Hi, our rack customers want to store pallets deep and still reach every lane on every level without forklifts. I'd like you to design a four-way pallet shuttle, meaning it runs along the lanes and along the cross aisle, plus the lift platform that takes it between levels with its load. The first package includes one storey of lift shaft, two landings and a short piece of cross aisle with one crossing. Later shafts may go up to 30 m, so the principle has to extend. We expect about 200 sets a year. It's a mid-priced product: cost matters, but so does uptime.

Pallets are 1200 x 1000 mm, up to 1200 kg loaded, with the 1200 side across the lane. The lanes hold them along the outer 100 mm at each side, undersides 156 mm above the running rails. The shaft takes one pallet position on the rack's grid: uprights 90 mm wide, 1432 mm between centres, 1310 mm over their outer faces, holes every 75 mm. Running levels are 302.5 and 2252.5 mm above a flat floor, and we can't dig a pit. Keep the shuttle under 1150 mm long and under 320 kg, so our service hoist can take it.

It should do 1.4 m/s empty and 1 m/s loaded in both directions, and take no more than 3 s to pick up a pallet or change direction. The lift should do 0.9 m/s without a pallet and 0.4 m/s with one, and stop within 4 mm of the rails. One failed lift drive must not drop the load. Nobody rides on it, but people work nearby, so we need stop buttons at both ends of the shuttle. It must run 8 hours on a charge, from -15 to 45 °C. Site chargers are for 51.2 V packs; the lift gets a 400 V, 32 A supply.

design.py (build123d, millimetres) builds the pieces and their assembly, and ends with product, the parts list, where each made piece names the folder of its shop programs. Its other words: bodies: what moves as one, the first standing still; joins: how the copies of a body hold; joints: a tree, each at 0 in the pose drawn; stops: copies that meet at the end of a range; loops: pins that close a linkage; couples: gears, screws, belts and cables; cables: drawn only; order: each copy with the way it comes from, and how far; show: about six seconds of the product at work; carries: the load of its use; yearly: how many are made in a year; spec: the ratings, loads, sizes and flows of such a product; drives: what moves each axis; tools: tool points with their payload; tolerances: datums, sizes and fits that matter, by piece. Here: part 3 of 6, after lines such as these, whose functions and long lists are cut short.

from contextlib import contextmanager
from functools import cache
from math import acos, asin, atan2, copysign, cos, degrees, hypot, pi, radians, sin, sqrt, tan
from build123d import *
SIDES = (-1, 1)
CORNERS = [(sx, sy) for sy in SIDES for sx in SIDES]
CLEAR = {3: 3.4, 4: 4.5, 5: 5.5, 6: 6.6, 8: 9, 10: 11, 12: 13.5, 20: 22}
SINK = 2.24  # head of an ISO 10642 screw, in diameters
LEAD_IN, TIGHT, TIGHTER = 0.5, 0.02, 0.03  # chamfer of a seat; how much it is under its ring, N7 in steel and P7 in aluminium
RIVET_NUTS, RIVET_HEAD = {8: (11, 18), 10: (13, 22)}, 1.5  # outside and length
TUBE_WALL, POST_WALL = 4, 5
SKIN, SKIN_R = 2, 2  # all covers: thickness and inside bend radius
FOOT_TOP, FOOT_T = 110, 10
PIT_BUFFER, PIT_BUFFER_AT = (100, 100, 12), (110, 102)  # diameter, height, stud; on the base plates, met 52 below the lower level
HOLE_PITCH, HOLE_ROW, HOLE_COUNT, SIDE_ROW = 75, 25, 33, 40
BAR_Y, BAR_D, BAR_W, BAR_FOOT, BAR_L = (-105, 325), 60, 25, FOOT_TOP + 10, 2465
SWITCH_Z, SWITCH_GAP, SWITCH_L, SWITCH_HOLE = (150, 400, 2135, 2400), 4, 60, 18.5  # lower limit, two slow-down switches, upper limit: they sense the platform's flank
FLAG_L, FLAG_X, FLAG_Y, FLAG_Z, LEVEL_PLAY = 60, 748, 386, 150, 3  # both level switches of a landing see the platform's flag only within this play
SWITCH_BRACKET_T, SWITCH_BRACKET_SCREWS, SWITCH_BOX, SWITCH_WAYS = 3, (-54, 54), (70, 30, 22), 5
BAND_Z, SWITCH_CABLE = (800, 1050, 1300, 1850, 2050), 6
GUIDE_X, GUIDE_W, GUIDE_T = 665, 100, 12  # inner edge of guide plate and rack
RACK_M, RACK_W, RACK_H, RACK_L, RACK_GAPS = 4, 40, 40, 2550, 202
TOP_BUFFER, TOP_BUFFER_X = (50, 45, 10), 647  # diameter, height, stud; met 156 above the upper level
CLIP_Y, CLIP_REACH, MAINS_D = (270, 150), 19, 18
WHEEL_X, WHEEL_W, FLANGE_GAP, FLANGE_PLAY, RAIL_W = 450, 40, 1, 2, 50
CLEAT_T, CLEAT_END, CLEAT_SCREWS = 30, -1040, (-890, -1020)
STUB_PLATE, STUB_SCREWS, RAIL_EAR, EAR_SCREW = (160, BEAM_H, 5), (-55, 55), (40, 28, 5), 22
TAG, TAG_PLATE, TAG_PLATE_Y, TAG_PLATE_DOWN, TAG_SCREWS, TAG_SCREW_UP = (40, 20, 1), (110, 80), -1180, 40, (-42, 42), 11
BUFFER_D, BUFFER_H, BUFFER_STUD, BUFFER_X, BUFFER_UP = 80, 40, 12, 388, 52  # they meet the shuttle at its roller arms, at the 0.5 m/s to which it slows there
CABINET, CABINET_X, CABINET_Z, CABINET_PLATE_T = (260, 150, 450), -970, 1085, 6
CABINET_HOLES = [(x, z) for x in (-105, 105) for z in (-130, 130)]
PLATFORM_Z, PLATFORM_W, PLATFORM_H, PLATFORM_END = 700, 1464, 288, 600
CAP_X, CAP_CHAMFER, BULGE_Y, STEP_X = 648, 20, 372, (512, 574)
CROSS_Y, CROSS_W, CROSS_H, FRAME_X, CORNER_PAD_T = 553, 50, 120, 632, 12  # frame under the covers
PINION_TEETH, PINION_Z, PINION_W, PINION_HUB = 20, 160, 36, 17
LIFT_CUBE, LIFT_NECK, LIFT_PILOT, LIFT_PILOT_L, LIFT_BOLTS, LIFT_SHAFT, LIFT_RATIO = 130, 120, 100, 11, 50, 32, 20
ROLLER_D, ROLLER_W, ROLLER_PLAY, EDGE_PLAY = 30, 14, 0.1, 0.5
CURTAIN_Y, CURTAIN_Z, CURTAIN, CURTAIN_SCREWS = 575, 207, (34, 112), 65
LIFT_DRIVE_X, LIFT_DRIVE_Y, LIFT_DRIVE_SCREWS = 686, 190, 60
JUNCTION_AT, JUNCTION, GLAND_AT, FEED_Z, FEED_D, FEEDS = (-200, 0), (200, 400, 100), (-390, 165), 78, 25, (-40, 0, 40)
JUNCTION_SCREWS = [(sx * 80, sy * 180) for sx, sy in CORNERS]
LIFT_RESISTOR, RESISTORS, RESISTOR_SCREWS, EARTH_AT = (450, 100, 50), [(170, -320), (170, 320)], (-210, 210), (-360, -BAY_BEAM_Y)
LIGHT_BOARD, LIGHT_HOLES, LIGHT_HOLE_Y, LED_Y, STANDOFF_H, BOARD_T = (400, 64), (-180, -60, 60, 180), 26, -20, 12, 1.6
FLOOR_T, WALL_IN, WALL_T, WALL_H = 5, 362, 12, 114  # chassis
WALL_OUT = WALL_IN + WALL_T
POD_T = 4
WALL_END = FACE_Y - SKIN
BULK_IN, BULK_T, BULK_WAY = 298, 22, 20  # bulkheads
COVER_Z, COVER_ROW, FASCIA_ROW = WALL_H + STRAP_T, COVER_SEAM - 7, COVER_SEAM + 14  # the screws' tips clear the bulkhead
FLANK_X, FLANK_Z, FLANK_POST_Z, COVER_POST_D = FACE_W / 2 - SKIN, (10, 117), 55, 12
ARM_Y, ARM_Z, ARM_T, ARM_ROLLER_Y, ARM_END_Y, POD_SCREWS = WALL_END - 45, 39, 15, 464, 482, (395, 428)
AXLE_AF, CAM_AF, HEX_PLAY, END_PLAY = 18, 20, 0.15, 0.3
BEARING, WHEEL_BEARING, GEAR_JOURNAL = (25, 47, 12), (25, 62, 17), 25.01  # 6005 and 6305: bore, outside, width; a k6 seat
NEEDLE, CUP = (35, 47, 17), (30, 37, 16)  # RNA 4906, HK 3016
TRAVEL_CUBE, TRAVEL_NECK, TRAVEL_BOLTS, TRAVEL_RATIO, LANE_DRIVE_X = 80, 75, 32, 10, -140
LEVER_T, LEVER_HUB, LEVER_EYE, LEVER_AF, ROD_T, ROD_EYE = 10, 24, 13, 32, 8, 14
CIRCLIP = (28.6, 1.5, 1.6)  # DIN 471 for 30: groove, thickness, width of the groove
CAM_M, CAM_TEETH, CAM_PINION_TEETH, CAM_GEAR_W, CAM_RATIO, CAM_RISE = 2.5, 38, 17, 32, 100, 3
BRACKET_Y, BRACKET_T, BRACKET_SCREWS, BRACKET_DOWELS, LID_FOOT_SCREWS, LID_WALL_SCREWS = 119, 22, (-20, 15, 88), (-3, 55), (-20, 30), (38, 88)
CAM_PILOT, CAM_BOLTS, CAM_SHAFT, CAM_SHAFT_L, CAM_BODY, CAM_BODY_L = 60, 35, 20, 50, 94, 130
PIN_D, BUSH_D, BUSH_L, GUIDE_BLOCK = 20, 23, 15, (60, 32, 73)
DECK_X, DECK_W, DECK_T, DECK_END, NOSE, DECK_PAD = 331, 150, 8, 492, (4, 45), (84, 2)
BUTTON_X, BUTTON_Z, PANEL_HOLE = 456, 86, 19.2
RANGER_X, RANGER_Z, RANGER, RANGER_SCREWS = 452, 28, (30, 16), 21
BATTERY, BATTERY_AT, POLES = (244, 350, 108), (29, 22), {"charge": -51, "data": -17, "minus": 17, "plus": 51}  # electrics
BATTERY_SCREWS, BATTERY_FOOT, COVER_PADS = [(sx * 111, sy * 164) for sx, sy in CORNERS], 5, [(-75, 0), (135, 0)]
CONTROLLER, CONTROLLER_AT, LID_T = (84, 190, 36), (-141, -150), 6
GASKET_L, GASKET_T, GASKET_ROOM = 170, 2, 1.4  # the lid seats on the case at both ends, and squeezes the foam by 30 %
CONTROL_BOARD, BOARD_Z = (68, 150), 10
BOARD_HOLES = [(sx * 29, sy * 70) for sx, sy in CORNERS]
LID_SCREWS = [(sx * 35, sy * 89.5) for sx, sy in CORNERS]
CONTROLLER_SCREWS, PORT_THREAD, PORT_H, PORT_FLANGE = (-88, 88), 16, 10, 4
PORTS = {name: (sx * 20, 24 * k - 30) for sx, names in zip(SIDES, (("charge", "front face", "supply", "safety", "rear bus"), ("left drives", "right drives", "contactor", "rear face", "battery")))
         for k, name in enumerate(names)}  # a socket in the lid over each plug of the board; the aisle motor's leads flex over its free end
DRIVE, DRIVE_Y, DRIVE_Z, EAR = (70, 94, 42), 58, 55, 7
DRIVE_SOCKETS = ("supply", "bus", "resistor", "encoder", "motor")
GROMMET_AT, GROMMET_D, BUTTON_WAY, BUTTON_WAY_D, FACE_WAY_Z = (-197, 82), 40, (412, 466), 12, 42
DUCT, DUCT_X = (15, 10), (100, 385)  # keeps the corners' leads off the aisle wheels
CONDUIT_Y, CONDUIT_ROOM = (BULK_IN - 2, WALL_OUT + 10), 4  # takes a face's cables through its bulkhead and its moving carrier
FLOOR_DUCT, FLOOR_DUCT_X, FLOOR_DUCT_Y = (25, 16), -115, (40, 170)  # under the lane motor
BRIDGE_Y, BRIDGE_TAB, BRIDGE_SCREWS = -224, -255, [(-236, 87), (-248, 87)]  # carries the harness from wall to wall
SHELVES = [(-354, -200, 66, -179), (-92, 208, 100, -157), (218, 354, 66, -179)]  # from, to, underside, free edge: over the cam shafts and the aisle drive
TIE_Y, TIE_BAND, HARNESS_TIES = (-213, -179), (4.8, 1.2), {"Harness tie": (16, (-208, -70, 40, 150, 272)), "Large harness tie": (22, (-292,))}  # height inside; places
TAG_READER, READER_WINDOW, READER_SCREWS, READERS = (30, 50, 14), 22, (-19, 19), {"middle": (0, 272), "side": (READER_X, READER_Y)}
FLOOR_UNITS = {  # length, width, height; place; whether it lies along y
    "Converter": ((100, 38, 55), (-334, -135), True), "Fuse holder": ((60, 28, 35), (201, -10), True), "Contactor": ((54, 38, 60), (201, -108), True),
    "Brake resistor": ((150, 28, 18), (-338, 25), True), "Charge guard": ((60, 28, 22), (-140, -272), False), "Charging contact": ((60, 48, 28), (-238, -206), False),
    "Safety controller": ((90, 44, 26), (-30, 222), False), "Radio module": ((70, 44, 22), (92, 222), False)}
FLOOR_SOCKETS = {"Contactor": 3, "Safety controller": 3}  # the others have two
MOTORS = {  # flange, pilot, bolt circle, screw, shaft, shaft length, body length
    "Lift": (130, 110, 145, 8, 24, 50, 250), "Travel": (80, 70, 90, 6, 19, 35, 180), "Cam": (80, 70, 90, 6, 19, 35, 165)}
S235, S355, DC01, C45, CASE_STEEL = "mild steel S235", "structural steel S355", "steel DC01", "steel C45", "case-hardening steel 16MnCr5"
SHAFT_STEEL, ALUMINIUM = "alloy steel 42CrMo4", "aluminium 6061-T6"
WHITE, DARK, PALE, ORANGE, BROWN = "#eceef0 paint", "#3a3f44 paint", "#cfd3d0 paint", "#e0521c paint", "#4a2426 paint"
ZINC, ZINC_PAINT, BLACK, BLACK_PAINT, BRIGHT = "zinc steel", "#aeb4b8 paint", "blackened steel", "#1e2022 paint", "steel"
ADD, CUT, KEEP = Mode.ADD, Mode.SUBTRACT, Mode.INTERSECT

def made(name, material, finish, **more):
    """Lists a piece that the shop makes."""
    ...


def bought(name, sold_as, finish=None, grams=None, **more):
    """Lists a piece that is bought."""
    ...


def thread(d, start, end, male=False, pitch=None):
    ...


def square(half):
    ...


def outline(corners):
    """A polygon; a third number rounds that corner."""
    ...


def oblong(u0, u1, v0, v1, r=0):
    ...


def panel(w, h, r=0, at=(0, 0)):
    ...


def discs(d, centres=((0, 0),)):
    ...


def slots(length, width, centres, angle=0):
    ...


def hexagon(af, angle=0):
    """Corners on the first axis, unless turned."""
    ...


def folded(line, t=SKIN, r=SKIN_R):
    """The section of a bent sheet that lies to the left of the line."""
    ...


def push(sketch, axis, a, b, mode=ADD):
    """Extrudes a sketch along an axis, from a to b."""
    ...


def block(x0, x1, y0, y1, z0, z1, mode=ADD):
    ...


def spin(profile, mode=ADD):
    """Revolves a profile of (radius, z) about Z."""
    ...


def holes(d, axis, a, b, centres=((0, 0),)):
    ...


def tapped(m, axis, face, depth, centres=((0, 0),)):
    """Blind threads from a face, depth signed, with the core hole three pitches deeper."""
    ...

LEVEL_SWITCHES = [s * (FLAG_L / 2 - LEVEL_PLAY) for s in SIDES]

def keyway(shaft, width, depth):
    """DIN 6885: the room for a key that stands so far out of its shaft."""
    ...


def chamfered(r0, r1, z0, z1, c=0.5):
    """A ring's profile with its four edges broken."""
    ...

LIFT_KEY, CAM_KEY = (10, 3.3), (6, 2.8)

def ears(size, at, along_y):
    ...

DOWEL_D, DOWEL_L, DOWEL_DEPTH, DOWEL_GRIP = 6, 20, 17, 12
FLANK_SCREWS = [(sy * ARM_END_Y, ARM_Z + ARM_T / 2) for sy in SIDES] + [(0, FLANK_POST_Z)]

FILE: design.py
@made("Flank cover", DC01, DARK)
def make_flank_cover():
    outer = FLANK_X + SKIN
    with BuildPart() as part:
        push(folded([(outer, FLANK_Z[0]), (outer, FLANK_Z[1]), (DECK_X + DECK_W / 2 + 3, FLANK_Z[1])]), "Y", 0.5 - WALL_END, WALL_END - 0.5)
        holes(CLEAR[5], "X", FLANK_X, outer, FLANK_SCREWS)
        push(panel(RANGER[0] + 1, RANGER[1] + 1, 2, (0, RANGER_Z)), "X", FLANK_X, outer, CUT)  # the sensor that looks along the aisle
        holes(CLEAR[3], "X", FLANK_X, outer, [(s * RANGER_SCREWS, RANGER_Z) for s in SIDES])
        for sy in SIDES:
            push(panel(28, ROLLER_W + 4, 2, (sy * ARM_ROLLER_Y, ARM_Z + ARM_T + 1 + ROLLER_W / 2)), "X", FLANK_X, outer, CUT)
        push(slots(50, 6, [(sy * (36 + 13 * k), 60) for sy in SIDES for k in range(6)], 90), "X", FLANK_X, outer, CUT)  # air for the drives
    return part.part


@made("Cover post", S235, ZINC)
def make_cover_post():
    with BuildPart() as part:
        push(discs(COVER_POST_D), "Z", 0, FLANK_X - WALL_OUT)
        tapped(5, "Z", 0, 11)
        tapped(5, "Z", FLANK_X - WALL_OUT, -11)
    return part.part


CASE_ROOM, CASE_R, CASE_FLOOR = (CONTROL_BOARD[0] + 6, CONTROL_BOARD[1] + 10), 5.5, 4
CASE_WELL = (CASE_ROOM[0], 2 * BOARD_HOLES[-1][1] - 7)  # room for the leads under the board
CASE_BAY, CASE_BAY_Y = (50, 20), 65  # and for those of the last two plugs, between its screws


@made("Controller case", ALUMINIUM, "aluminium")
def make_controller_case():
    """Sealed box of the controller."""
    w, d, h = CONTROLLER
    with BuildPart() as part:
        push(panel(w, d, 6), "Z", 0, h)
        push(panel(*CASE_ROOM, CASE_R), "Z", BOARD_Z, h, CUT)
        push(panel(*CASE_WELL, CASE_R), "Z", CASE_FLOOR, h, CUT)
        push(panel(*CASE_BAY, CASE_R, (0, CASE_BAY_Y)), "Z", CASE_FLOOR, h, CUT)
        push(panel(w, GASKET_L), "Z", h - GASKET_ROOM, h, CUT)
        tapped(3, "Z", BOARD_Z, -6, BOARD_HOLES)
        tapped(4, "Z", h, -10, LID_SCREWS)
        tapped(6, "Z", 0, 14, [(0, y) for y in CONTROLLER_SCREWS])
    return part.part


@made("Controller gasket", "foam", "black rubber")
def make_controller_gasket():
    """Self-adhesive closed-cell foam, at its free thickness."""
    with BuildPart() as part:
        push(panel(CONTROLLER[0], GASKET_L - 0.6, 1), "Z", 0, GASKET_T)
        push(panel(*CASE_ROOM, CASE_R), "Z", 0, GASKET_T, CUT)
    return part.part


@made("Controller lid", ALUMINIUM, "aluminium")
def make_controller_lid():
    with BuildPart() as part:
        push(panel(*CONTROLLER[:2], 6), "Z", 0, LID_T)
        holes(CLEAR[4], "Z", 0, LID_T, LID_SCREWS)
        holes(PORT_THREAD, "Z", 0, LID_T, PORTS.values())
    return part.part


@made("Controller board", "FR4", "green plastic")
def make_controller_board():
    with BuildPart() as part:
        push(panel(*CONTROL_BOARD, 3), "Z", 0, BOARD_T)
        holes(3.2, "Z", 0, BOARD_T, BOARD_HOLES)
    return part.part


def shelf_at(x):
    return next(shelf for shelf in SHELVES if shelf[0] < x < shelf[1])


@made("Cable bridge", DC01, ZINC)
def make_cable_bridge():
    """The harness is tied down on its shelves, which lie between it and the cam shafts and aisle drive, and hold it under the decks."""
    (left, middle, right), bend, back = SHELVES, SKIN + SKIN_R, BRIDGE_Y + SKIN
    low, high, tab_top, top, end = left[2] + bend, middle[2] + bend, BRIDGE_SCREWS[0][1] + 9, COVER_Z - 1, WALL_IN - bend
    web = [(-end, low + bend), (left[0], low + bend), (left[0], low), (left[1], low), (left[1], high, 6), (middle[1], high), (right[0], high), (right[0], low), (right[1], low),
           (right[1], low + bend), (end, low + bend), (end, tab_top), (right[0] + 42, tab_top, 6), (right[0] + 20, top, 6), (left[1] - 20, top, 6), (left[1] - 42, tab_top, 6), (-end, tab_top)]
    with BuildPart() as part:
        push(outline(web), "Y", BRIDGE_Y, back)
        for x0, x1, z, edge in SHELVES:
            push(folded([(BRIDGE_Y, z + bend + 1), (BRIDGE_Y, z), (edge, z)]), "X", x0, x1)
        for sx in SIDES:
            push(folded([(sx * WALL_IN, BRIDGE_TAB), (sx * WALL_IN, back), (sx * (end - 1), back)][::sx]), "Z", low + bend, tab_top)
            holes(CLEAR[5], "X", sx * end, sx * WALL_IN, BRIDGE_SCREWS)
        for x in [x for _, places in HARNESS_TIES.values() for x in places]:
            _, _, z, edge = shelf_at(x)
            push(slots(10, 3, [(x, y + s * 1.5) for s, y in zip(SIDES, TIE_Y) if y < edge]), "Z", z, z + SKIN, CUT)
    return part.part


# ================================================================ Small plates of shaft and platform

@made("Level flag", DC01, WHITE)
def make_level_flag():
    """Stands out of the left housing's rear cheek, clear of the flank."""
    with BuildPart() as part:
        push(folded([(FLAG_X, BULGE_Y - 2 * FLAG_Y), (FLAG_X, -BULGE_Y), (PLATFORM_W / 2 - 20, -BULGE_Y)]), "Z", -FLAG_L / 2, FLAG_L / 2)
    return part.part


@made("Switch bracket", S235, PALE)
def make_switch_bracket():
    """Holds a landing's switch box and its two level switches, which are set in their slots when the level is taught."""
    reach, half = FLAG_Y - BAR_Y[1], SWITCH_BRACKET_SCREWS[1] + 8
    with BuildPart() as part:
        push(oblong(-24, reach + 20, -half, half, 6), "X", -SWITCH_BRACKET_T, 0)
        push(slots(SWITCH_HOLE + 12, SWITCH_HOLE, [(reach, z) for z in LEVEL_SWITCHES], 90), "X", -SWITCH_BRACKET_T, 0, CUT)
        holes(CLEAR[5], "X", -SWITCH_BRACKET_T, 0, [(0, z) for z in SWITCH_BRACKET_SCREWS])
        holes(CLEAR[4], "X", -SWITCH_BRACKET_T, 0, ears(SWITCH_BOX, (0, 0), True))
    return part.part

@made("Stub plate", S235, ZINC)
def make_stub_plate():
    """On the beam's face under a rail stub; at the lower landing it straddles the cleat."""
    (w, h, t), gap = STUB_PLATE, RAIL_W / 2 + 1
    top = CLEAT_T + 1 - h / 2
    half = [(gap, top, 2), (gap, -h / 2, 2), (w / 2, -h / 2, 4), (w / 2, h / 2, 4)]
    with BuildPart() as part:
        push(outline(half + [(-x, z, r) for x, z, r in half[::-1]]), "Y", -t, 0)
        holes(CLEAR[10], "Y", -t, 0, [(x, 0) for x in STUB_SCREWS])
    return part.part


@made("Rail ear", S235, ZINC)
def make_rail_ear():
    """One on each side of a crossing rail's end, screwed to the aisle rail."""
    w, h, t = RAIL_EAR
    with BuildPart() as part:
        push(outline([(0, -h / 2), (w, -h / 2, 4), (w, h / 2, 4), (0, h / 2)]), "Z", -t / 2, t / 2)
        holes(CLEAR[10], "Z", -t / 2, t / 2, [(EAR_SCREW, 0)])
    return part.part


# ================================================================ Bought parts

SOCKET = {3: 2.5, 4: 3, 5: 4, 6: 5, 8: 6, 10: 8, 12: 10}
SMALL_SOCKET = {3: 2, 4: 2.5, 5: 3, 6: 4, 8: 5, 10: 6}
SCREW_STANDARDS = {"Cap screw": "ISO4762", "Button screw": "ISO7380", "Countersunk screw": "ISO10642", "Set screw": "ISO4026"}


@cache
def make_screw(kind, m, length):
    r, c = m / 2, min(0.6, 0.12 * m)
    shank = [(0, -length), (r - c, -length), (r, c - length)]
    if kind == "Cap screw":
        head = {3: 5.5, 4: 7, 5: 8.5, 6: 10, 8: 13, 10: 16, 12: 18}[m] / 2
        rest, top, key, deep = [(r, 0), (head, 0), (head, m), (0, m)], m, SOCKET[m], 0.55 * m
    elif kind == "Button screw":
        head, top = {3: 5.7, 4: 7.6, 5: 9.5, 6: 10.5, 8: 14, 10: 17.5}[m] / 2, 0.55 * m
        rest, key, deep = [(r, 0), (head, 0), (head, 0.15 * top), (0.85 * head, 0.5 * top), (0.4 * m, top), (0, top)], SMALL_SOCKET[m], 0.6 * top
    elif kind == "Countersunk screw":
        rest, top, key, deep = [(r, r - SINK * r), (SINK * r, 0), (0, 0)], 0, SMALL_SOCKET[m], 0.4 * m
    else:
        rest, top, key, deep = [(r, 0), (0, 0)], 0, m / 2, 0.5 * m
    with BuildPart() as part:
        spin(shank + rest)
        push(hexagon(key), "Z", top - deep, top, CUT)
    return part.part


def ring(bore, outside, z0, z1):
    with BuildPart() as part:
        spin([(bore / 2, z0), (outside / 2, z0), (outside / 2, z1), (bore / 2, z1)])
    return part.part


def nut(bore, af, height):
    with BuildPart() as part:
        push(hexagon(af), "Z", 0, height)
        holes(bore, "Z", 0, height)
    return part.part


@bought("Levelling stud", "ROD M20x150", BLACK)
def make_levelling_stud():
    return ring(0, 20, -150, 0)


@bought("Levelling nut", "ISO4032 M20", BLACK)
def make_levelling_nut():
    return nut(20, 30, 18)


@bought("Lock nut", "ISO4035 M20", ZINC)
def make_lock_nut():
    return nut(20, 30, 10)


@bought("Floor anchor", "wedge anchor M12 with nut and washer", "brass", 60, material=S235)
def make_floor_anchor():
    """What is in the floor is left out."""
    with BuildPart() as part:
        spin([(0, 0), (6, 0), (6, FOOT_T), (12, FOOT_T), (12, FOOT_T + 2.5), (6, FOOT_T + 2.5), (6, 38), (4, 42), (0, 42)])
        push(hexagon(18), "Z", FOOT_T + 2.5, FOOT_T + 13)
    return part.part


@bought("Jack nut", "ISO4035 M10", BLACK)
def make_jack_nut():
    return nut(10, 16, 5)


@bought("Shoe nut", "ISO4032 M10", ZINC)
def make_shoe_nut():
    return nut(10, 16, 8.4)


@bought("Earth nut", "ISO4032 M8", ZINC)
def make_earth_nut():
    return nut(8, 13, 6.8)


def rivet_nut(m):
    """Flush with the tube's face at z = 0; the bulge that setting raises behind the wall is left out."""
    r, length, head = RIVET_NUTS[m][0] / 2, RIVET_NUTS[m][1], RIVET_HEAD / 2
    with BuildPart() as part:
        spin([(m / 2, -length), (r, -length), (r, -head), (r + head, 0), (m / 2 + 0.3, 0), (m / 2 + 0.3, m - length), (m / 2, m - length)])
    return part.part


def rivet_thread(m):
    return [thread(m, (0, 0, m - RIVET_NUTS[m][1]), (0, 0, -RIVET_NUTS[m][1]))]


@bought("Rivet nut M8", "blind rivet nut M8, steel, knurled, small sunk head, grip 3 to 6", ZINC, 6, material=S235, threads=rivet_thread(8))
def make_rivet_nut_m8():
    return rivet_nut(8)


@bought("Rivet nut M10", "blind rivet nut M10, steel, knurled, small sunk head, grip 3 to 6", ZINC, 9, material=S235, threads=rivet_thread(10))
def make_rivet_nut_m10():
    return rivet_nut(10)


def wrapped_bush(bore, outside, length):
    """It springs a little wider than its H7 seat."""
    with BuildPart() as part:
        spin(chamfered(bore / 2, outside / 2 + 0.025, -length / 2, length / 2, 0.3))
    return part.part


@bought("Guide bush", f"PTFE-lined plain bush ISO 3547, {PIN_D} x {BUSH_D} x {BUSH_L}", "bronze", 12)
def make_guide_bush():
    return wrapped_bush(PIN_D, BUSH_D, BUSH_L)


@bought("Rod bush", f"PTFE-lined plain bush ISO 3547, 12 x {ROD_EYE} x {ROD_T}", "bronze", 2)
def make_rod_bush():
    return wrapped_bush(12, ROD_EYE, ROD_T)


PAD_H = COVER_Z - FLOOR_T - BATTERY[2]


@bought("Cover pad", f"FOOT 20x{PAD_H}", "black rubber")
def make_cover_pad():
    with BuildPart() as part:
        spin([(0, 0), (10, 0), (8.4, -PAD_H), (0, -PAD_H)])
    return part.part


EARTH_H = 16


@bought("Earth stud", "earth stud M6, ISO 13918 PT, with toothed washer, ring lug and nut", "copper", 9, material=S235)
def make_earth_stud():
    with BuildPart() as part:
        spin([(0, 0), (4, 0), (4, 1), (6, 1), (6, 5), (5, 5), (5, 10), (3, 10), (3, EARTH_H), (0, EARTH_H)])
    return part.part


CLIP_R = MAINS_D / 2 + 2


@bought("Cable clip", f"rubber-lined P-clip {MAINS_D}, for M5", ZINC, 9)
def make_cable_clip():
    """The cable runs along z; the foot lies on x = 0."""
    with BuildPart() as part:
        push(discs(2 * CLIP_R, [(CLIP_R, 0)]), "Z", -7.5, 7.5)
        block(0, 2, -CLIP_REACH - 7, 0, -7.5, 7.5)
        holes(MAINS_D, "Z", -7.5, 7.5, [(CLIP_R, 0)])
        holes(CLEAR[5], "X", 0, 2, [(-CLIP_REACH, 0)])
    return part.part


@bought("Axle washer", "washer DIN 440 9 x 28 x 3", ZINC, 13)
def make_axle_washer():
    return ring(9, 28, 0, 3)


@bought("Stub washer", "washer DIN 1441 13 x 28 x 3", ZINC, 11)
def make_stub_washer():
    return ring(13, 28, 0, 3)


@bought("Dowel", "ISO2338 6x20")
def make_dowel():
    return ring(0, DOWEL_D, 0, DOWEL_L)


@bought("Gearbox dowel", "ISO2338 6x50")
def make_gearbox_dowel():
    return ring(0, DOWEL_D, 0, 50)


@bought("Circlip", "circlip DIN 471 30 x 1.5", BLACK, 3.3, material="spring steel", flexible=True)
def make_circlip():
    groove, t, _ = CIRCLIP
    with BuildPart() as part:
        push(discs(groove + 5.2, [(0, -0.9)]) + panel(13, 6.5, 2, (0, groove / 2 + 1.75)), "Z", 0, t)
        holes(groove, "Z", 0, t)
        block(-1, 1, 0, groove, 0, t, CUT)
        holes(2, "Z", 0, t, [(s * 3.6, groove / 2 + 2.4) for s in SIDES])
    return part.part


@bought("Cable duct", f"self-adhesive mini trunking {DUCT[0]} x {DUCT[1]} with lid, {DUCT_X[1] - DUCT_X[0]} long", "grey plastic", 18, material="PVC")
def make_cable_duct():
    with BuildPart() as part:
        push(panel(*DUCT) - panel(DUCT[0] - 2, DUCT[1] - 2), "X", (DUCT_X[0] - DUCT_X[1]) / 2, (DUCT_X[1] - DUCT_X[0]) / 2)
    return part.part


@bought("Floor duct", f"self-adhesive mini trunking {FLOOR_DUCT[0]} x {FLOOR_DUCT[1]} with lid, {FLOOR_DUCT_Y[1] - FLOOR_DUCT_Y[0]} long", "grey plastic", 15, material="PVC")
def make_floor_duct():
    with BuildPart() as part:
        push(panel(*FLOOR_DUCT) - panel(FLOOR_DUCT[0] - 2, FLOOR_DUCT[1] - 2), "Y", *FLOOR_DUCT_Y)
    return part.part


@bought("Conduit", f"rigid PVC conduit {BULK_WAY} x 1.5 with rounded mouths, {CONDUIT_Y[1] - CONDUIT_Y[0]} long", "grey plastic", 11, material="PVC")
def make_conduit():
    with BuildPart() as part:
        spin(chamfered(BULK_WAY / 2 - 1.5, BULK_WAY / 2 - 0.05, *CONDUIT_Y))
    return part.part


CLIP_BORE, CLIP_FOOT = 6.4, 1.8


@bought("Lead clip", "self-adhesive cable clip for 6 mm", "black plastic", 0.6, material="PA6")
def make_lead_clip():
    """The lead runs along x."""
    middle = [(0, CLIP_FOOT + CLIP_BORE / 2)]
    with BuildPart() as part:
        push(panel(16, 16, 2), "Z", 0, CLIP_FOOT)
        push(discs(CLIP_BORE + 2.4, middle), "X", -3, 3)
        holes(CLIP_BORE, "X", -8, 8, middle)
    return part.part


def harness_tie(name):
    """Round a shelf of the cable bridge, whose underside is z = 0, and the bundle on it."""
    (width, t), top = TIE_BAND, SKIN + HARNESS_TIES[name][0]
    loop = lambda d: outline([(TIE_Y[0] - d, -d, d), (TIE_Y[1] + d, -d, d), (TIE_Y[1] + d, top + d, 5 + d), (TIE_Y[0] - d, top + d, 5 + d)])
    with BuildPart() as part:
        push(loop(t) - loop(0), "X", -width / 2, width / 2)
    return part.part


@bought("Harness tie", "cable tie 4.8 x 120", "black plastic", 0.7, material="PA6", flexible=True)
def make_harness_tie():
    return harness_tie("Harness tie")


@bought("Large harness tie", "cable tie 4.8 x 160", "black plastic", 0.9, material="PA6", flexible=True)
def make_large_harness_tie():
    return harness_tie("Large harness tie")


@bought("Cable tie", "cable tie 4.8 x 200", "black plastic", 1.2, material="PA6", flexible=True)
def make_cable_tie():
    """Round a bar and the cable behind it."""
    def loop(t):
        x, y, peak, r = BAR_W / 2 + t, BAR_D / 2 + t, BAR_D / 2 + SWITCH_CABLE + 0.5 + t, 1.5 * TUBE_WALL + t
        return outline([(-x, -y, r), (x, -y, r), (x, y, r), (3 + t, peak, 2), (-3 - t, peak, 2), (-x, y, r)])

    with BuildPart() as part:
        push(loop(1.2) - loop(0), "Z", -2.4, 2.4)
    return part.part


@bought("Position tag", "self-adhesive position tag, 40 x 20", "#30343a plastic", 1, material="PVC")
def make_position_tag():
    with BuildPart() as part:
        push(panel(*TAG[:2], 2), "Z", 0, TAG[2])
    return part.part


STUD_H = STANDOFF_H - SKIN


@bought("Weld stud", f"weld stud with inside thread M3, 6 x {STUD_H}, ISO 13918 IT", BRIGHT, 2, material=S235, threads=[thread(3, (0, 0, STUD_H), (0, 0, 3))])
def make_weld_stud():
    with BuildPart() as part:
        spin([(0, 0), (3.75, 0), (3.75, 1), (3, 1), (3, STUD_H), (1.5, STUD_H), (1.5, 3), (0, 3)])
    return part.part


def grommet(hole, wall, thick, lip=3):
    r = hole / 2
    with BuildPart() as part:
        spin([(r - thick, -2), (r + thick / 2, -2), (r + thick / 2, 0), (r, 0), (r, wall), (r + lip, wall), (r + lip, wall + 2), (r - thick, wall + 2)])
    return part.part


@bought("Grommet", f"rubber grommet for a hole of {GROMMET_D}", "black rubber", 10, material="rubber")
def make_grommet():
    return grommet(GROMMET_D, WALL_T, 2)


@bought("Sleeve grommet", f"rubber sleeve grommet for a hole of {FEED_D}, {CROSS_W} long", "black rubber", 9, material="rubber")
def make_sleeve_grommet():
    return grommet(FEED_D, CROSS_W, 1.5)


@bought("Small grommet", f"rubber grommet for a hole of {BUTTON_WAY_D}", "black rubber", 1, material="rubber")
def make_small_grommet():
    return grommet(BUTTON_WAY_D, ARM_T, 1.5, 1.5)


# Ball bearings: the sealed kind, 2RS; their seals keep the grease in the gearboxes.
def race(size, r):
    """The balls' groove in a land of that radius."""
    middle, half = size[2] / 2, size[2] / 6
    return [(r, middle - half), (r - 0.4, middle - half + 0.1), (r - 0.4, middle + half - 0.1), (r, middle + half)]


def inner_ring(size, land):
    with BuildPart() as part:
        spin([(size[0] / 2, 0), (land / 2, 0), *race(size, land / 2), (land / 2, size[2]), (size[0] / 2, size[2])])
    return part.part


def outer_ring(size, land, shoulder):
    """With the balls and seals, which reach down to the inner ring."""
    r, w, seal = size[1] / 2, size[2], land / 2 + 0.05
    with BuildPart() as part:
        spin([(seal, 0.3), (shoulder, 0.3), (shoulder, 0), (r, 0), (r, w), (shoulder, w), (shoulder, w - 0.3), (seal, w - 0.3), *race(size, seal)[::-1]])
    return part.part


@bought("Bearing inner ring", "BEARING 6005")
def make_bearing_inner_ring():
    return inner_ring(BEARING, 32)


@bought("Bearing outer ring", "BEARING 6005")
def make_bearing_outer_ring():
    return outer_ring(BEARING, 32, 20)


WHEEL_BEARING_NAME = "ball bearing 6305-2RS, 25 x 62 x 17"  # 23 kN, 11.6 static; the outer one of a driven wheel bears 3.6 kN


@bought("Wheel bearing inner ring", WHEEL_BEARING_NAME, BRIGHT, 65)
def make_wheel_bearing_inner_ring():
    return inner_ring(WHEEL_BEARING, 37)


@bought("Wheel bearing outer ring", WHEEL_BEARING_NAME, BRIGHT, 165)
def make_wheel_bearing_outer_ring():
    return outer_ring(WHEEL_BEARING, 37, 25.5)


@bought("Needle bearing", "sealed needle roller bearing RNA 4906-2RS, 35 x 47 x 17", BRIGHT, 70)
def make_needle_bearing():
    return ring(*NEEDLE[:2], 0, NEEDLE[2])


@bought("Needle cup", "sealed drawn cup needle roller bearing HK 3016-2RS, 30 x 37 x 16", BRIGHT, 31)
def make_needle_cup():
    return ring(*CUP[:2], 0, CUP[2])


FOLLOWER = "sealed needle cam follower 30 x 14, short stud M12 with thread lock"


@bought("Roller stud", FOLLOWER, BLACK, 35, threads=[thread(12, (0, 0, 0), (0, 0, -14), True)])
def make_roller_stud():
    with BuildPart() as part:
        spin([(0, -14), (6, -14), (6, 0), (10.5, 0), (10.5, 2.5), (8, 2.5), (8, 13), (10.5, 13), (10.5, 15.3), (0, 15.3)])
        push(hexagon(6), "Z", 10, 16, CUT)
    return part.part


@bought("Roller ring", FOLLOWER, BRIGHT, 50)
def make_roller_ring():
    r = ROLLER_D / 2
    with BuildPart() as part:
        spin([(10.7, 1), (r, 1), (r, 1 + ROLLER_W), (10.7, 1 + ROLLER_W), (10.7, 12.9), (8.03, 12.9), (8.03, 2.6), (10.7, 2.6)])
    return part.part


def buffer(d, height, stud):
    with BuildPart() as part:
        spin([(0, -10), (stud / 2, -10), (stud / 2, 0), (d / 2, 0), (d / 2, height - 6), (d / 2 - 6, height), (0, height)])
    return part.part


@bought("Buffer", f"cellular polyurethane buffer {BUFFER_D} x {BUFFER_H}, stud M{BUFFER_STUD}", "black rubber", 220, material="rubber", threads=[thread(BUFFER_STUD, (0, 0, 0), (0, 0, -10), True)])
def make_buffer():
    return buffer(BUFFER_D, BUFFER_H, BUFFER_STUD)


@bought("Pit buffer", "cellular polyurethane buffer {} x {}, stud M{}".format(*PIT_BUFFER), "black rubber", 550, material="rubber", threads=[thread(PIT_BUFFER[2], (0, 0, 0), (0, 0, -10), True)])
def make_pit_buffer():
    return buffer(*PIT_BUFFER)


@bought("Top buffer", "polyurethane buffer {} x {}, stud M{}".format(*TOP_BUFFER), "black rubber", 120, material="rubber", threads=[thread(TOP_BUFFER[2], (0, 0, 0), (0, 0, -10), True)])
def make_top_buffer():
    return buffer(*TOP_BUFFER)


def pilot_profile(d, height):
    r = d / 2 - 0.02
    return [(0, 0), (r, 0), (r, height - LEAD_IN), (r - LEAD_IN, height), (0, height)]


def motor_bolts(kind):
    return square(MOTORS[kind][2] / sqrt(8))


def motor_case(kind):
    """Flange at z = 0, shaft toward +z; stator, then brake, then encoder, with the sockets on +y."""
    side, pilot, circle, m, shaft, _, length = MOTORS[kind]
    half, brake, encoder = side / 2 - 1, 0.62 * length, 0.86 * length
    flat = circle / sqrt(2) - 1.4 * m - half - 1
    with BuildPart() as part:
        push(panel(side, side, 6), "Z", -10, 0)
        spin(pilot_profile(pilot, 3))
        octagon = lambda h: outline([(sx * a, sy * b) for sx, sy, turn in ((1, 1, 1), (-1, 1, -1), (-1, -1, 1), (1, -1, -1)) for a, b in ((h, flat), (flat, h))[::turn]])
        push(octagon(half), "Z", -brake, -10)
        push(discs(0.85 * side), "Z", -encoder, -brake)
        push(discs(0.7 * side), "Z", -length, -encoder)
        holes(CLEAR[m], "Z", -10, 0, motor_bolts(kind))
        holes(shaft + 0.1, "Z", -encoder, 3)
        holes(0.55 * side + 1, "Z", 10 - brake, -18)
        push(oblong(-17, 17, 0.3 * side, half + 3, 3), "Z", -encoder, 24 - encoder)
    return part.part


def motor_sockets(kind):
    """Two outlets that face the rear: power, and encoder with brake."""
    return [(9 * s, MOTORS[kind][0] / 2 - 4, -0.86 * MOTORS[kind][-1]) for s in SIDES]


def motor_rotor(kind):
    side, _, _, _, shaft, reach, length = MOTORS[kind]
    with BuildPart() as part:
        push(discs(shaft), "Z", 0.2 - 0.86 * length, reach)
        push(discs(0.55 * side), "Z", 10.2 - 0.62 * length, -18.2)
    return part.part


def motor_seat(kind, flange):
    """A reducer's input flange: pilot, threads, room for the clamp hub, and the way to its screw."""
    _, pilot, _, m, shaft, _, _ = MOTORS[kind]
    for sketch, depth in ((discs(pilot), 4), (discs(m, motor_bolts(kind)), 2 * m), (discs(shaft + 24), 19)):
        extrude(flange * sketch, amount=depth, mode=CUT)
    extrude(flange * Plane.XZ.location * discs(10, [clamp_screw(kind)[::2]]), amount=pilot, dir=Plane(flange).y_dir, mode=CUT)


def clamp_screw(kind):
    return MOTORS[kind][4] / 2 + 4.5, 4, 12


def clamp_thread(kind):
    x, _, z = clamp_screw(kind)
    return [thread(5, (x, -0.75, z), (x, -11, z))]


def seat_threads(kind, flange):
    m = MOTORS[kind][3]
    return [thread(m, (flange * Pos(u, v, 0)).position, (flange * Pos(u, v, 2 * m)).position) for u, v in motor_bolts(kind)]


def input_sleeve(kind, length):
    """Clamps on the motor's shaft and carries the first pinion; drawn from the motor's flange."""
    shaft, reach = MOTORS[kind][4:6]
    x, head, z = clamp_screw(kind)
    with BuildPart() as part:
        push(discs(shaft + 12), "Z", 6, length)
        push(discs(shaft + 22), "Z", 6, 18)
        holes(shaft, "Z", 6, reach + 1)
        block(0, shaft, -0.75, 0.75, 6, reach - 5, CUT)
        for d, a, b in ((5, -shaft, 0), (CLEAR[5], 0, head), (8.8, head, shaft)):
            holes(d, "Y", a, b, [(x, z)])
    return part.part


LIFT_MOTOR = "servo motor 400 V 4 kW 3000 rpm 12.7 N m, 130 flange, brake 36 N m, absolute encoder, top speed 5000 rpm"  # a brake holds 18 kN: any three hold the loaded platform, also while the shuttle rolls on
TRAVEL_MOTOR = "servo motor 48 V 1.5 kW 3000 rpm 4.8 N m, 80 flange, brake 5 N m, 17-bit absolute encoder, top speed 4000 rpm, flying leads"
CAM_MOTOR = "servo motor 48 V 750 W 3000 rpm 2.4 N m, 80 flange, brake 3.2 N m, multi-turn encoder, top speed 4000 rpm, flying leads"
LIFT_REDUCER = f"right-angle planetary reducer {LIFT_RATIO}:1, size 130, 400 N m, 800 N m in an emergency stop, taper roller output bearings"
TRAVEL_REDUCER = f"right-angle planetary reducer {TRAVEL_RATIO}:1, size 80, hollow shaft hexagon 18"
CAM_REDUCER = f"planetary reducer {CAM_RATIO}:1, three stages, size 94, 200 N m"
MOTOR_BLACK, GEAR_GREY = "#202226 paint", "#9aa3ab paint"


@bought("Lift motor", LIFT_MOTOR, MOTOR_BLACK, 11500)
def make_lift_motor():
    return motor_case("Lift")


@bought("Lift motor rotor", LIFT_MOTOR, BRIGHT, 3500)
def make_lift_motor_rotor():
    return motor_rotor("Lift")


@bought("Travel motor", TRAVEL_MOTOR, MOTOR_BLACK, 3200)
def make_travel_motor():
    return motor_case("Travel")


@bought("Travel motor rotor", TRAVEL_MOTOR, BRIGHT, 1000)
def make_travel_motor_rotor():
    return motor_rotor("Travel")


@bought("Cam motor", CAM_MOTOR, MOTOR_BLACK, 2500)
def make_cam_motor():
    return motor_case("Cam")


@bought("Cam motor rotor", CAM_MOTOR, BRIGHT, 800)
def make_cam_motor_rotor():
    return motor_rotor("Cam")


LIFT_CORE, TRAVEL_CORE, CAM_CORE = 60, 44, 50  # the output's wheel or carrier inside each reducer
LIFT_FLANGE = Plane((LIFT_NECK, 0, -LIFT_CUBE / 2), (0, 0, 1), (-1, 0, 0)).location  # where the motors sit
TRAVEL_FLANGE = Plane((TRAVEL_NECK, 0, 0), (0, 0, -1), (-1, 0, 0)).location
CAM_FLANGE = Pos(0, 0, -CAM_BODY_L) * Rot(0, 0, 180)


@bought("Lift reducer", LIFT_REDUCER, GEAR_GREY, 10500,
        threads=[thread(10, (u, v, 0), (u, v, -20)) for u, v in square(LIFT_BOLTS)] + seat_threads("Lift", LIFT_FLANGE))
def make_lift_reducer():
    """Output along +z from the flange at z = 0; the motor sits on +x."""
    mid = [(0, -LIFT_CUBE / 2)]
    with BuildPart() as part:
        push(panel(LIFT_CUBE, LIFT_CUBE, 8), "Z", -LIFT_CUBE, 0)
        spin(pilot_profile(LIFT_PILOT, LIFT_PILOT_L))
        push(discs(110, mid), "X", 0, LIFT_NECK)
        push(panel(LIFT_CUBE - 2, LIFT_CUBE - 2, 6, mid[0]), "X", LIFT_NECK - 20, LIFT_NECK)
        holes(10, "Z", -20, 0, square(LIFT_BOLTS))
        holes(LIFT_CORE + 0.1, "Z", 15 - LIFT_CUBE, 0)
        holes(40.1, "Z", 0, LIFT_PILOT_L)
        holes(MOTORS["Lift"][4] + 12.1, "X", 0, LIFT_NECK, mid)
        motor_seat("Lift", LIFT_FLANGE)
    return part.part


PINION_X = GUIDE_X + (RACK_W - PINION_W) / 2


@bought("Lift reducer output", LIFT_REDUCER, BRIGHT, 2600)
def make_lift_reducer_output():
    seat, end = PINION_X - PINION_HUB - FRAME_X, PINION_X + PINION_W - FRAME_X
    with BuildPart() as part:
        push(discs(LIFT_CORE), "Z", 15.1 - LIFT_CUBE, -0.1)
        push(discs(40), "Z", -1, seat)
        push(discs(LIFT_SHAFT), "Z", 0, end)
        push(keyway(LIFT_SHAFT, LIFT_KEY[0], LIFT_KEY[1] - 0.3), "Z", seat + 2, end - 3)
    return part.part


@bought("Lift reducer input", LIFT_REDUCER, BRIGHT, 500, threads=clamp_thread("Lift"))
def make_lift_reducer_input():
    return input_sleeve("Lift", LIFT_NECK - LIFT_CORE / 2 - 0.3)


@bought("Travel reducer", TRAVEL_REDUCER, GEAR_GREY, 2600, threads=seat_threads("Travel", TRAVEL_FLANGE))
def make_travel_reducer():
    """Hollow output along z; the motor sits on +x."""
    half = TRAVEL_CUBE / 2
    with BuildPart() as part:
        push(panel(TRAVEL_CUBE, TRAVEL_CUBE, 4), "Z", -half, half)
        push(discs(68), "X", 0, TRAVEL_NECK)
        push(panel(TRAVEL_CUBE - 1, TRAVEL_CUBE - 1, 6), "X", TRAVEL_NECK - 15, TRAVEL_NECK)
        holes(CLEAR[6], "Z", -half, half, square(TRAVEL_BOLTS))
        holes(TRAVEL_CORE + 0.1, "Z", 8 - half, half - 8)
        holes(30.1, "Z", -half, half)
        holes(MOTORS["Travel"][4] + 12.1, "X", 0, TRAVEL_NECK)
        motor_seat("Travel", TRAVEL_FLANGE)
    return part.part


@bought("Travel reducer output", TRAVEL_REDUCER, BRIGHT, 600)
def make_travel_reducer_output():
    half = TRAVEL_CUBE / 2
    with BuildPart() as part:
        push(discs(TRAVEL_CORE), "Z", 8.1 - half, half - 8.1)
        push(discs(30), "Z", 1 - half, half - 1)
        push(hexagon(AXLE_AF + HEX_PLAY), "Z", -half, half, CUT)
    return part.part


@bought("Travel reducer input", TRAVEL_REDUCER, BRIGHT, 200, threads=clamp_thread("Travel"))
def make_travel_reducer_input():
    return input_sleeve("Travel", TRAVEL_NECK - TRAVEL_CORE / 2 - 0.3)


@bought("Cam reducer", CAM_REDUCER, GEAR_GREY, 3600,
        threads=[thread(8, (u, v, 0), (u, v, -18)) for u, v in square(CAM_BOLTS)] + seat_threads("Cam", CAM_FLANGE))
def make_cam_reducer():
    """Output along +z from the flange at z = 0; the motor sits behind."""
    with BuildPart() as part:
        push(panel(CAM_BODY, CAM_BODY, 8), "Z", -22, 0)
        push(discs(CAM_BODY - 2), "Z", 18 - CAM_BODY_L, -22)
        push(panel(82, 82, 6), "Z", -CAM_BODY_L, 18 - CAM_BODY_L)
        spin(pilot_profile(CAM_PILOT, BRACKET_T - 4))
        holes(8, "Z", -18, 0, square(CAM_BOLTS))
        holes(CAM_CORE + 0.1, "Z", -70, 0)
        holes(30.1, "Z", 0, BRACKET_T)
        holes(MOTORS["Cam"][4] + 12.1, "Z", -CAM_BODY_L, -70)
        motor_seat("Cam", CAM_FLANGE)
    return part.part


CAM_SHAFT_END = BRACKET_T + CAM_SHAFT_L


@bought("Cam reducer output", CAM_REDUCER, BRIGHT, 1000, threads=[thread(8, (0, 0, CAM_SHAFT_END), (0, 0, CAM_SHAFT_END - 19))])
def make_cam_reducer_output():
    with BuildPart() as part:
        push(discs(CAM_CORE), "Z", -69.9, -0.1)
        push(discs(30), "Z", -1, BRACKET_T + 0.5)
        push(discs(CAM_SHAFT), "Z", 0, CAM_SHAFT_END)
        push(keyway(CAM_SHAFT, CAM_KEY[0], CAM_KEY[1] - 0.3), "Z", BRACKET_T + 2, CAM_SHAFT_END - 2)
        holes(8, "Z", CAM_SHAFT_END - 19, CAM_SHAFT_END)
    return part.part


@bought("Cam reducer input", CAM_REDUCER, BRIGHT, 200, threads=clamp_thread("Cam"))
def make_cam_reducer_input():
    return input_sleeve("Cam", CAM_BODY_L - 70.2)


def unit(size, sockets=2, fins=0, socket_w=22):
    """A boxed electric unit on z = 0, with an ear for an M4 screw at each end and its sockets on top."""
    length, width, height = size
    with BuildPart() as part:
        push(panel(length, width, 3), "Z", 0, height - 4)
        push(panel(length + 4 * EAR - 2, min(width, 24), 3), "Z", 0, 3)
        holes(CLEAR[4], "Z", 0, 3, ears(size, (0, 0), False))
        for x in socket_places(size, sockets):
            push(panel(min(14, length / sockets - 2), min(width - 8, socket_w), 1, (x, 0)), "Z", 0, height)
        for y in [s * (18 + 6 * k) for s in SIDES for k in range(fins)]:
            block(-length / 2, length / 2, y - 1.5, y + 1.5, height - 16, height, CUT)
    return part.part


def socket_places(size, count):
    return [size[0] * ((k + 0.5) / count - 0.5) for k in range(count)]


@bought("Servo drive", "servo drive 24-72 V 40 A, 100 A peak, CAN, safely limited speed, two-channel safe torque off that drops its brake output, braking chopper", "#30343a paint", 450)
def make_servo_drive():
    return unit(DRIVE, len(DRIVE_SOCKETS), 5, 32)


@bought("Converter", "DC-DC converter 48 V to 24 V 150 W", "aluminium", 400)
def make_converter():
    return unit(FLOOR_UNITS["Converter"][0])


@bought("Fuse holder", "fuse holder, two ways, with fuses 80 V 50 A and 10 A", "black plastic", 90)
def make_fuse_holder():
    return unit(FLOOR_UNITS["Fuse holder"][0])


@bought("Contactor", "DC contactor 100 A, two poles, with precharge and mirror contact, coil 24 V", "black plastic", 250)
def make_contactor():
    return unit(FLOOR_UNITS["Contactor"][0], FLOOR_SOCKETS["Contactor"], socket_w=30)


@bought("Brake resistor", "braking resistor 5 ohm 200 W, with thermal cut-out", "aluminium", 250)
def make_brake_resistor():
    return unit(FLOOR_UNITS["Brake resistor"][0])


@bought("Charge guard", "blocking diode module 100 V 60 A with fuse 80 V 50 A", "aluminium", 110)
def make_charge_guard():
    return unit(FLOOR_UNITS["Charge guard"][0])


@bought("Tag reader", "flat tag reader with position sensor 24 V, CAN, range 100 mm, with two safe outputs for coded tags", "#e0b020 plastic", 60,
        threads=[thread(4, (0, y, 0), (0, y, 8)) for y in READER_SCREWS])
def make_tag_reader():
    with BuildPart() as part:
        push(panel(*TAG_READER[:2], 3), "Z", 0, TAG_READER[2])
        holes(4, "Z", 0, 8, [(0, y) for y in READER_SCREWS])
    return part.part


@bought("Safety controller", "mobile safety controller 24 V, PL e, CAN, with two test-pulse outputs, twelve safe inputs and ten safe outputs", "#e0b020 plastic", 180)
def make_safety_controller():
    return unit(FLOOR_UNITS["Safety controller"][0], FLOOR_SOCKETS["Safety controller"], socket_w=30)


@bought("Radio module", "wireless LAN and long-range radio module 24 V, CAN, with a safe channel: two-channel inputs and outputs, off when the link is lost", "#30343a plastic", 120)
def make_radio_module():
    return unit(FLOOR_UNITS["Radio module"][0])


@bought("Charging contact", "sprung charging contact, two poles, 60 V 40 A", "copper", 260)
def make_charging_contact():
    with BuildPart() as part:
        add(unit(FLOOR_UNITS["Charging contact"][0]))
        for sx in SIDES:
            push(panel(16, 30, 3, (sx * 11, 0)), "Z", -FLOOR_T, 0)
    return part.part


@bought("Antenna", "adhesive antenna 2.4 and 5 GHz", "black plastic", 2)
def make_antenna():
    with BuildPart() as part:
        push(panel(45, 10, 1), "Z", -1, 0)
    return part.part


@bought("Battery", "lithium iron phosphate battery 51.2 V 40 Ah with double BMS, protection, thermistor, service switch and two sunk handles", "#2d5fa8 paint", 21000)
def make_battery():
    w, d, h = BATTERY
    with BuildPart() as part:
        push(panel(w, d, 4), "Z", 0, h)
        for sx, sy in CORNERS:
            push(panel(48, 48, 6, (sx * w / 2, sy * d / 2)), "Z", BATTERY_FOOT, h, CUT)
        holes(CLEAR[5], "Z", 0, BATTERY_FOOT, BATTERY_SCREWS)
        block(-70, 70, -d / 2, 30 - d / 2, h - 30, h, CUT)
        push(discs(16, [(x, 15 - d / 2) for x in POLES.values()]), "Z", h - 30, h - 24)
        for sy in SIDES:
            push(panel(110, 70, 10, (0, sy * 90)), "Z", h - 38, h, CUT)
            push(discs(14, [(sy * 90, h - 8)]), "X", -55, 55)
    return part.part


def panel_part(head, depth):
    """A threaded barrel M19 behind the panel's face at z = 0, under the given head."""
    with BuildPart() as part:
        spin([(0, -depth), (8, -depth), (8, -14), (9.5, -14), (9.5, 0), *head])
    return part.part


PANEL_THREAD = [thread(19, (0, 0, 0), (0, 0, -14), True, 1)]


@bought("Start button", "lit push button switch 19 mm, 24 V", "#dfe8ff plastic", 25, threads=PANEL_THREAD)
def make_start_button():
    return panel_part([(11, 0), (11, 1), (9.5, 2), (0, 2)], 32)


@bought("Emergency stop button", "emergency stop switch 19 mm, two opening contacts", "#c01818 plastic", 35, threads=PANEL_THREAD)
def make_emergency_stop_button():
    return panel_part([(11, 0), (11, 2), (7, 2), (7, 5), (14, 5), (14, 9), (10, 12), (0, 12)], 36)


@bought("Pallet sensor", "64-zone pallet skew sensor M19, 24 V", "black plastic", 30, threads=PANEL_THREAD)
def make_pallet_sensor():
    return panel_part([(12, 0), (12, 1.5), (0, 1.5)], 30)


@bought("Cabinet lamp", "LED pilot lamp 19 mm, 24 V", "#30e070 plastic", 20, threads=PANEL_THREAD)
def make_cabinet_lamp():
    return panel_part([(14, 0), (14, 10), (10, 16), (0, 16)], 30)


@bought("Cabinet antenna", "puck antenna 2.4 and 5 GHz, stud M19", "black plastic", 45, threads=PANEL_THREAD)
def make_cabinet_antenna():
    return panel_part([(23, 0), (23, 9), (16, 15), (0, 15)], 20)


@bought("Shaft switch", "inductive safety switch M18, 24 V, 8 mm, with one closing and one opening safe output", "#e0b020 plastic", 70, threads=[thread(18, (0, 0, 0), (0, 0, 10 - SWITCH_L), True, 1)])
def make_shaft_switch():
    with BuildPart() as part:
        spin([(0, -SWITCH_L), (8, -SWITCH_L), (8, 10 - SWITCH_L), (9, 10 - SWITCH_L), (9, 0), (0, 0)])
    return part.part


@bought("Switch box", "passive sensor distribution box, four M8 ways and a trunk, each way on two cores of its own", "#e0b020 plastic", 70)
def make_switch_box():
    return unit(SWITCH_BOX, SWITCH_WAYS)


@bought("Switch nut", "lock nut M18 x 1", ZINC, 5, threads=[thread(18, (0, 0, 0), (0, 0, 4), pitch=1)])
def make_switch_nut():
    return nut(18, 24, 4)


@bought("Panel nut", "panel nut M19 x 1", ZINC, 3, threads=[thread(19, (0, 0, 0), (0, 0, 3), pitch=1)])
def make_panel_nut():
    return nut(19, 22, 3)


RANGER_THREADS = [thread(3, (s * RANGER_SCREWS, 0, 0), (s * RANGER_SCREWS, 0, -8)) for s in SIDES]


def ranger_case(nose):
    with BuildPart() as part:
        push(panel(2 * RANGER_SCREWS + 10, RANGER[1] + 2, 2), "Z", -18, 0)
        push(panel(*RANGER, 2), "Z", 0, nose)
        holes(9, "Z", nose - 1, nose, [(-7, 0), (7, 0)])
        holes(3, "Z", -8, 0, [(s * RANGER_SCREWS, 0) for s in SIDES])
    return part.part


@bought("Ranging sensor", "laser ranging sensor 24 V, 8 m", "black plastic", 40, threads=RANGER_THREADS)
def make_ranging_sensor():
    return ranger_case(SKIN + POD_T)


@bought("Aisle sensor", "multi-zone laser ranging sensor 24 V, 8 m, CAN", "black plastic", 40, threads=RANGER_THREADS)
def make_aisle_sensor():
    return ranger_case(SKIN)


@bought("Controller socket", f"M12 panel socket, rear mounted, M{PORT_THREAD} x 1.5, with O-ring and a lead to the board", "brass", 22,
        threads=[thread(PORT_THREAD, (0, 0, 0), (0, 0, LID_T + 3), True, 1.5)])
def make_controller_socket():
    """Screwed into the lid from inside; the keyed plug is its cable's end."""
    with BuildPart() as part:
        spin([(0, 0), (PORT_THREAD / 2, 0), (PORT_THREAD / 2, LID_T + 3), (6, LID_T + 3), (6, LID_T + PORT_H), (0, LID_T + PORT_H)])
        push(hexagon(19, 30), "Z", -PORT_FLANGE, 0)
    return part.part


@bought("Light curtain", "light curtain sensor 24 V, 112 mm field", "#10161c plastic", 180, threads=[thread(4, (0, s * CURTAIN_SCREWS, 0), (0, s * CURTAIN_SCREWS, -10)) for s in SIDES])
def make_light_curtain():
    with BuildPart() as part:
        push(panel(CURTAIN[0] + 4, 2 * CURTAIN_SCREWS + 12, 2), "Z", -24, 0)
        push(panel(*CURTAIN, 3), "Z", 0, SKIN)
        holes(4, "Z", -10, 0, [(0, s * CURTAIN_SCREWS) for s in SIDES])
    return part.part


@bought("Cable gland", "GLAND M12", "black plastic")
def make_cable_gland():
    with BuildPart() as part:
        spin([(0, -8), (6, -8), (6, 5.5), (8.4, 5.5), (8.4, 16), (6, 22), (0, 22)])
        push(hexagon(15), "Z", 0, 3.5)
        holes(6.5, "Z", -8, 22)
    return part.part


@bought("Supply gland", "cable gland M32 with strain relief", "black plastic", 45, threads=[thread(32, (0, 0, 0), (0, 0, -12), True, 1.5)])
def make_supply_gland():
    with BuildPart() as part:
        spin([(0, -12), (16, -12), (16, 6), (19, 8), (19, 26), (14, 34), (0, 34)])
        push(hexagon(38), "Z", 0, 6)
        holes(19, "Z", -12, 34)
    return part.part


@bought("Gland nut", "lock nut M32 x 1.5", "black plastic", 8, threads=[thread(32, (0, 0, 0), (0, 0, 6), pitch=1.5)])
def make_gland_nut():
    return nut(32, 40, 6)

@bought("Lift drive", "servo drive 400 V 4 kW, shared DC link, safely limited speed, two-channel safe torque off that drops its brake output", "#30343a paint", 2900,
        threads=[thread(5, (0, s * LIFT_DRIVE_SCREWS, 0), (0, s * LIFT_DRIVE_SCREWS, 12)) for s in SIDES])
def make_lift_drive():
    with BuildPart() as part:
        push(panel(72, 170, 3), "Z", 0, 180)
        for x in (8, 16, 24):
            block(x, x + 5, -85, 85, 20, 180, CUT)
        for y in (-60, -20, 20, 60):
            push(panel(22, 26, 1, (-18, y)), "Z", 180, 188)
        holes(5, "Z", 0, 12, [(0, s * LIFT_DRIVE_SCREWS) for s in SIDES])
    return part.part


@bought("Lift resistor", "braking resistor 50 ohm 2 kW in a finned, guarded case, with thermal cut-out", "aluminium", 3800, threads=[thread(5, (x, 0, 0), (x, 0, 12)) for x in RESISTOR_SCREWS])
def make_lift_resistor():
    length, width, height = LIFT_RESISTOR
    with BuildPart() as part:
        push(panel(length, width, 3), "Z", 0, height)
        for y in range(-36, 37, 18):
            block(-length / 2, length / 2, y - 5, y + 5, height - 12, height, CUT)
        holes(5, "Z", 0, 12, [(x, 0) for x in RESISTOR_SCREWS])
    return part.part


@bought("Junction box", "distribution box 400 V 32 A with four breakers of 16 A, braking chopper, 24 V 240 W supply and safety relay", PALE, 6500,
        threads=[thread(5, (x, y, 0), (x, y, 12)) for x, y in JUNCTION_SCREWS])
def make_junction_box():
    w, d, h = JUNCTION
    with BuildPart() as part:
        push(panel(w, d, 8), "Z", 0, h - 12)
        push(panel(w + 4, d + 4, 10), "Z", h - 12, h)
        holes(5, "Z", 0, 12, JUNCTION_SCREWS)
    return part.part


ENCLOSURE = "steel enclosure 260 x 450 x 150 with door, two locks and earth terminals"
CABINET_UNITS = {  # length, width, height; place; whether it stands upright
    "Main breaker": ((90, 72, 60), (-45, 40), False), "Safety contactor": ((80, 90, 70), (40, 130), False), "Control supply": ((70, 32, 60), (104, -20), True),
    "Safety relay": ((90, 40, 60), (-76, 152), True), "Radio module": (FLOOR_UNITS["Radio module"][0], (0, -170), True)}
CABINET_SOCKETS = {"Main breaker": 2, "Safety contactor": 3, "Control supply": 3, "Safety relay": 5, "Radio module": 2}
CABINET_SCREWS = [p for entry in CABINET_UNITS.values() for p in ears(*entry)]
CABINET_TOP = {"Emergency stop button": (80, -95), "Cabinet antenna": (0, -95)}
SWITCH_GLANDS, FAN, FAN_T, FAN_AT, FAN_SCREWS, GUARD_T = [(-15, -110), (15, -110)], 80, 25, (-75, -165), square(35.75), 2
CABINET_WALL, CABINET_BACK, DOOR_T, CABINET_GLANDS, LAMP_AT, HANDLE_D = 3, 6, 18, (-70, 70), (-90, 190), 44
EARTH_STUDS = {"inside": ((0, -CABINET_BACK, -110), (0, -1, 0)), "outside": ((CABINET[0] / 2, -SIDE_ROW, -60), (1, 0, 0)), "door": ((0, SKIN - CABINET[1], -40), (0, 1, 0))}


def cabinet_stud(name):
    foot, out = EARTH_STUDS[name]
    add(Plane(foot, z_dir=out).location * make_earth_stud())


@bought("Cabinet", ENCLOSURE, "#c9cdd2 paint", 7000,
        threads=[thread(4, (x, -CABINET_BACK, z), (x, 0, z)) for x, z in CABINET_SCREWS] + [thread(12, (*p, -CABINET[2] / 2), (*p, CABINET_WALL - CABINET[2] / 2), pitch=1.5) for p in SWITCH_GLANDS])
def make_cabinet():
    w, d, h = CABINET
    t = CABINET_WALL
    with BuildPart() as part:
        push(panel(w, h, 4), "Y", DOOR_T - d, 0)
        push(panel(w - 2 * t, h - 2 * t, 1), "Y", -d, -CABINET_BACK, CUT)
        cabinet_stud("inside")
        cabinet_stud("outside")
        holes(CLEAR[6], "Y", -CABINET_BACK, 0, CABINET_HOLES)
        holes(4, "Y", -CABINET_BACK, 0, CABINET_SCREWS)
        holes(HANDLE_D + 1, "Y", -CABINET_BACK, 0, [CABINET_UNITS["Main breaker"][1]])
        holes(32.5, "Z", -h / 2, t - h / 2, [(x, -d / 2 + 10) for x in CABINET_GLANDS])
        holes(PANEL_HOLE, "X", -w / 2, t - w / 2, [LAMP_AT])
        holes(12, "Z", -h / 2, t - h / 2, SWITCH_GLANDS)
        holes(PANEL_HOLE, "Z", h / 2 - t, h / 2, CABINET_TOP.values())
        holes(FAN - 4, "X", -w / 2, t - w / 2, [FAN_AT])
        holes(CLEAR[4], "X", -w / 2, t - w / 2, [(FAN_AT[0] + u, FAN_AT[1] + v) for u, v in FAN_SCREWS])
        push(slots(80, 6, [(FAN_AT[0], 110 + 12 * k) for k in range(7)]), "X", w / 2 - t, w / 2, CUT)  # the air's way out
    return part.part


@bought("Cabinet door", ENCLOSURE, "#c9cdd2 paint", 2300)
def make_cabinet_door():
    w, d, h = CABINET
    with BuildPart() as part:
        push(panel(w, h, 4), "Y", -d, DOOR_T - d)
        push(panel(w - 4, h - 4, 2), "Y", SKIN - d, DOOR_T - d, CUT)
        cabinet_stud("door")
        for s in SIDES:
            push(panel(28, 28, 3, (w / 2 - 45, s * 155)), "Y", -d - 4, -d)
            holes(14, "Y", -d - 4, -d - 1, [(w / 2 - 45, s * 155)])
    return part.part


@bought("Cabinet fan", f"fan 24 V 2 W, {FAN} x {FAN} x {FAN_T}, with threaded inserts", "black plastic", 85, threads=[thread(4, (*p, 0), (*p, -10)) for p in FAN_SCREWS])
def make_cabinet_fan():
    with BuildPart() as part:
        push(panel(FAN, FAN, 4) - discs(FAN - 4), "Z", -FAN_T, 0)
        push(discs(34), "Z", -FAN_T, -2)
        push(panel(FAN - 2, 4) + panel(4, FAN - 2), "Z", -FAN_T, 3 - FAN_T)
        holes(4, "Z", -10, 0, FAN_SCREWS)
    return part.part


@bought("Fan guard", f"finger guard for a fan of {FAN}", "chrome", 25, material=DC01)
def make_fan_guard():
    with BuildPart() as part:
        push(panel(FAN, FAN, 4), "Z", 0, GUARD_T)
        for d in range(FAN - 4, 20, -14):
            push(discs(d) - discs(d - 10) - panel(FAN, 3) - panel(3, FAN), "Z", 0, GUARD_T, CUT)
        holes(CLEAR[4], "Z", 0, GUARD_T, FAN_SCREWS)
    return part.part


@bought("Control supply", "power supply 400 V to 24 V 30 W, fused", "#b8bcc0 paint", 220)
def make_control_supply():
    return unit(CABINET_UNITS["Control supply"][0], CABINET_SOCKETS["Control supply"])


@bought("Safety relay", "safety controller 24 V, PL e, with 24 safe inputs, six two-channel outputs and a feedback loop", "#e0b020 plastic", 300)
def make_safety_relay():
    return unit(CABINET_UNITS["Safety relay"][0], CABINET_SOCKETS["Safety relay"], socket_w=30)


@bought("Main breaker", "main switch and circuit breaker 400 V 32 A, three poles", "#e8e8e4 plastic", 450)
def make_main_breaker():
    """Its handle stands out of the cabinet's back."""
    with BuildPart() as part:
        add(unit(CABINET_UNITS["Main breaker"][0]))
        push(discs(HANDLE_D), "Z", -12, 0)
        push(panel(10, HANDLE_D - 4, 3), "Z", -32, -12)
    return part.part


@bought("Safety contactor", "safety contactor 400 V 40 A, coil 24 V, with mirror contact", "#50555c plastic", 900)
def make_safety_contactor():
    return unit(CABINET_UNITS["Safety contactor"][0], CABINET_SOCKETS["Safety contactor"])
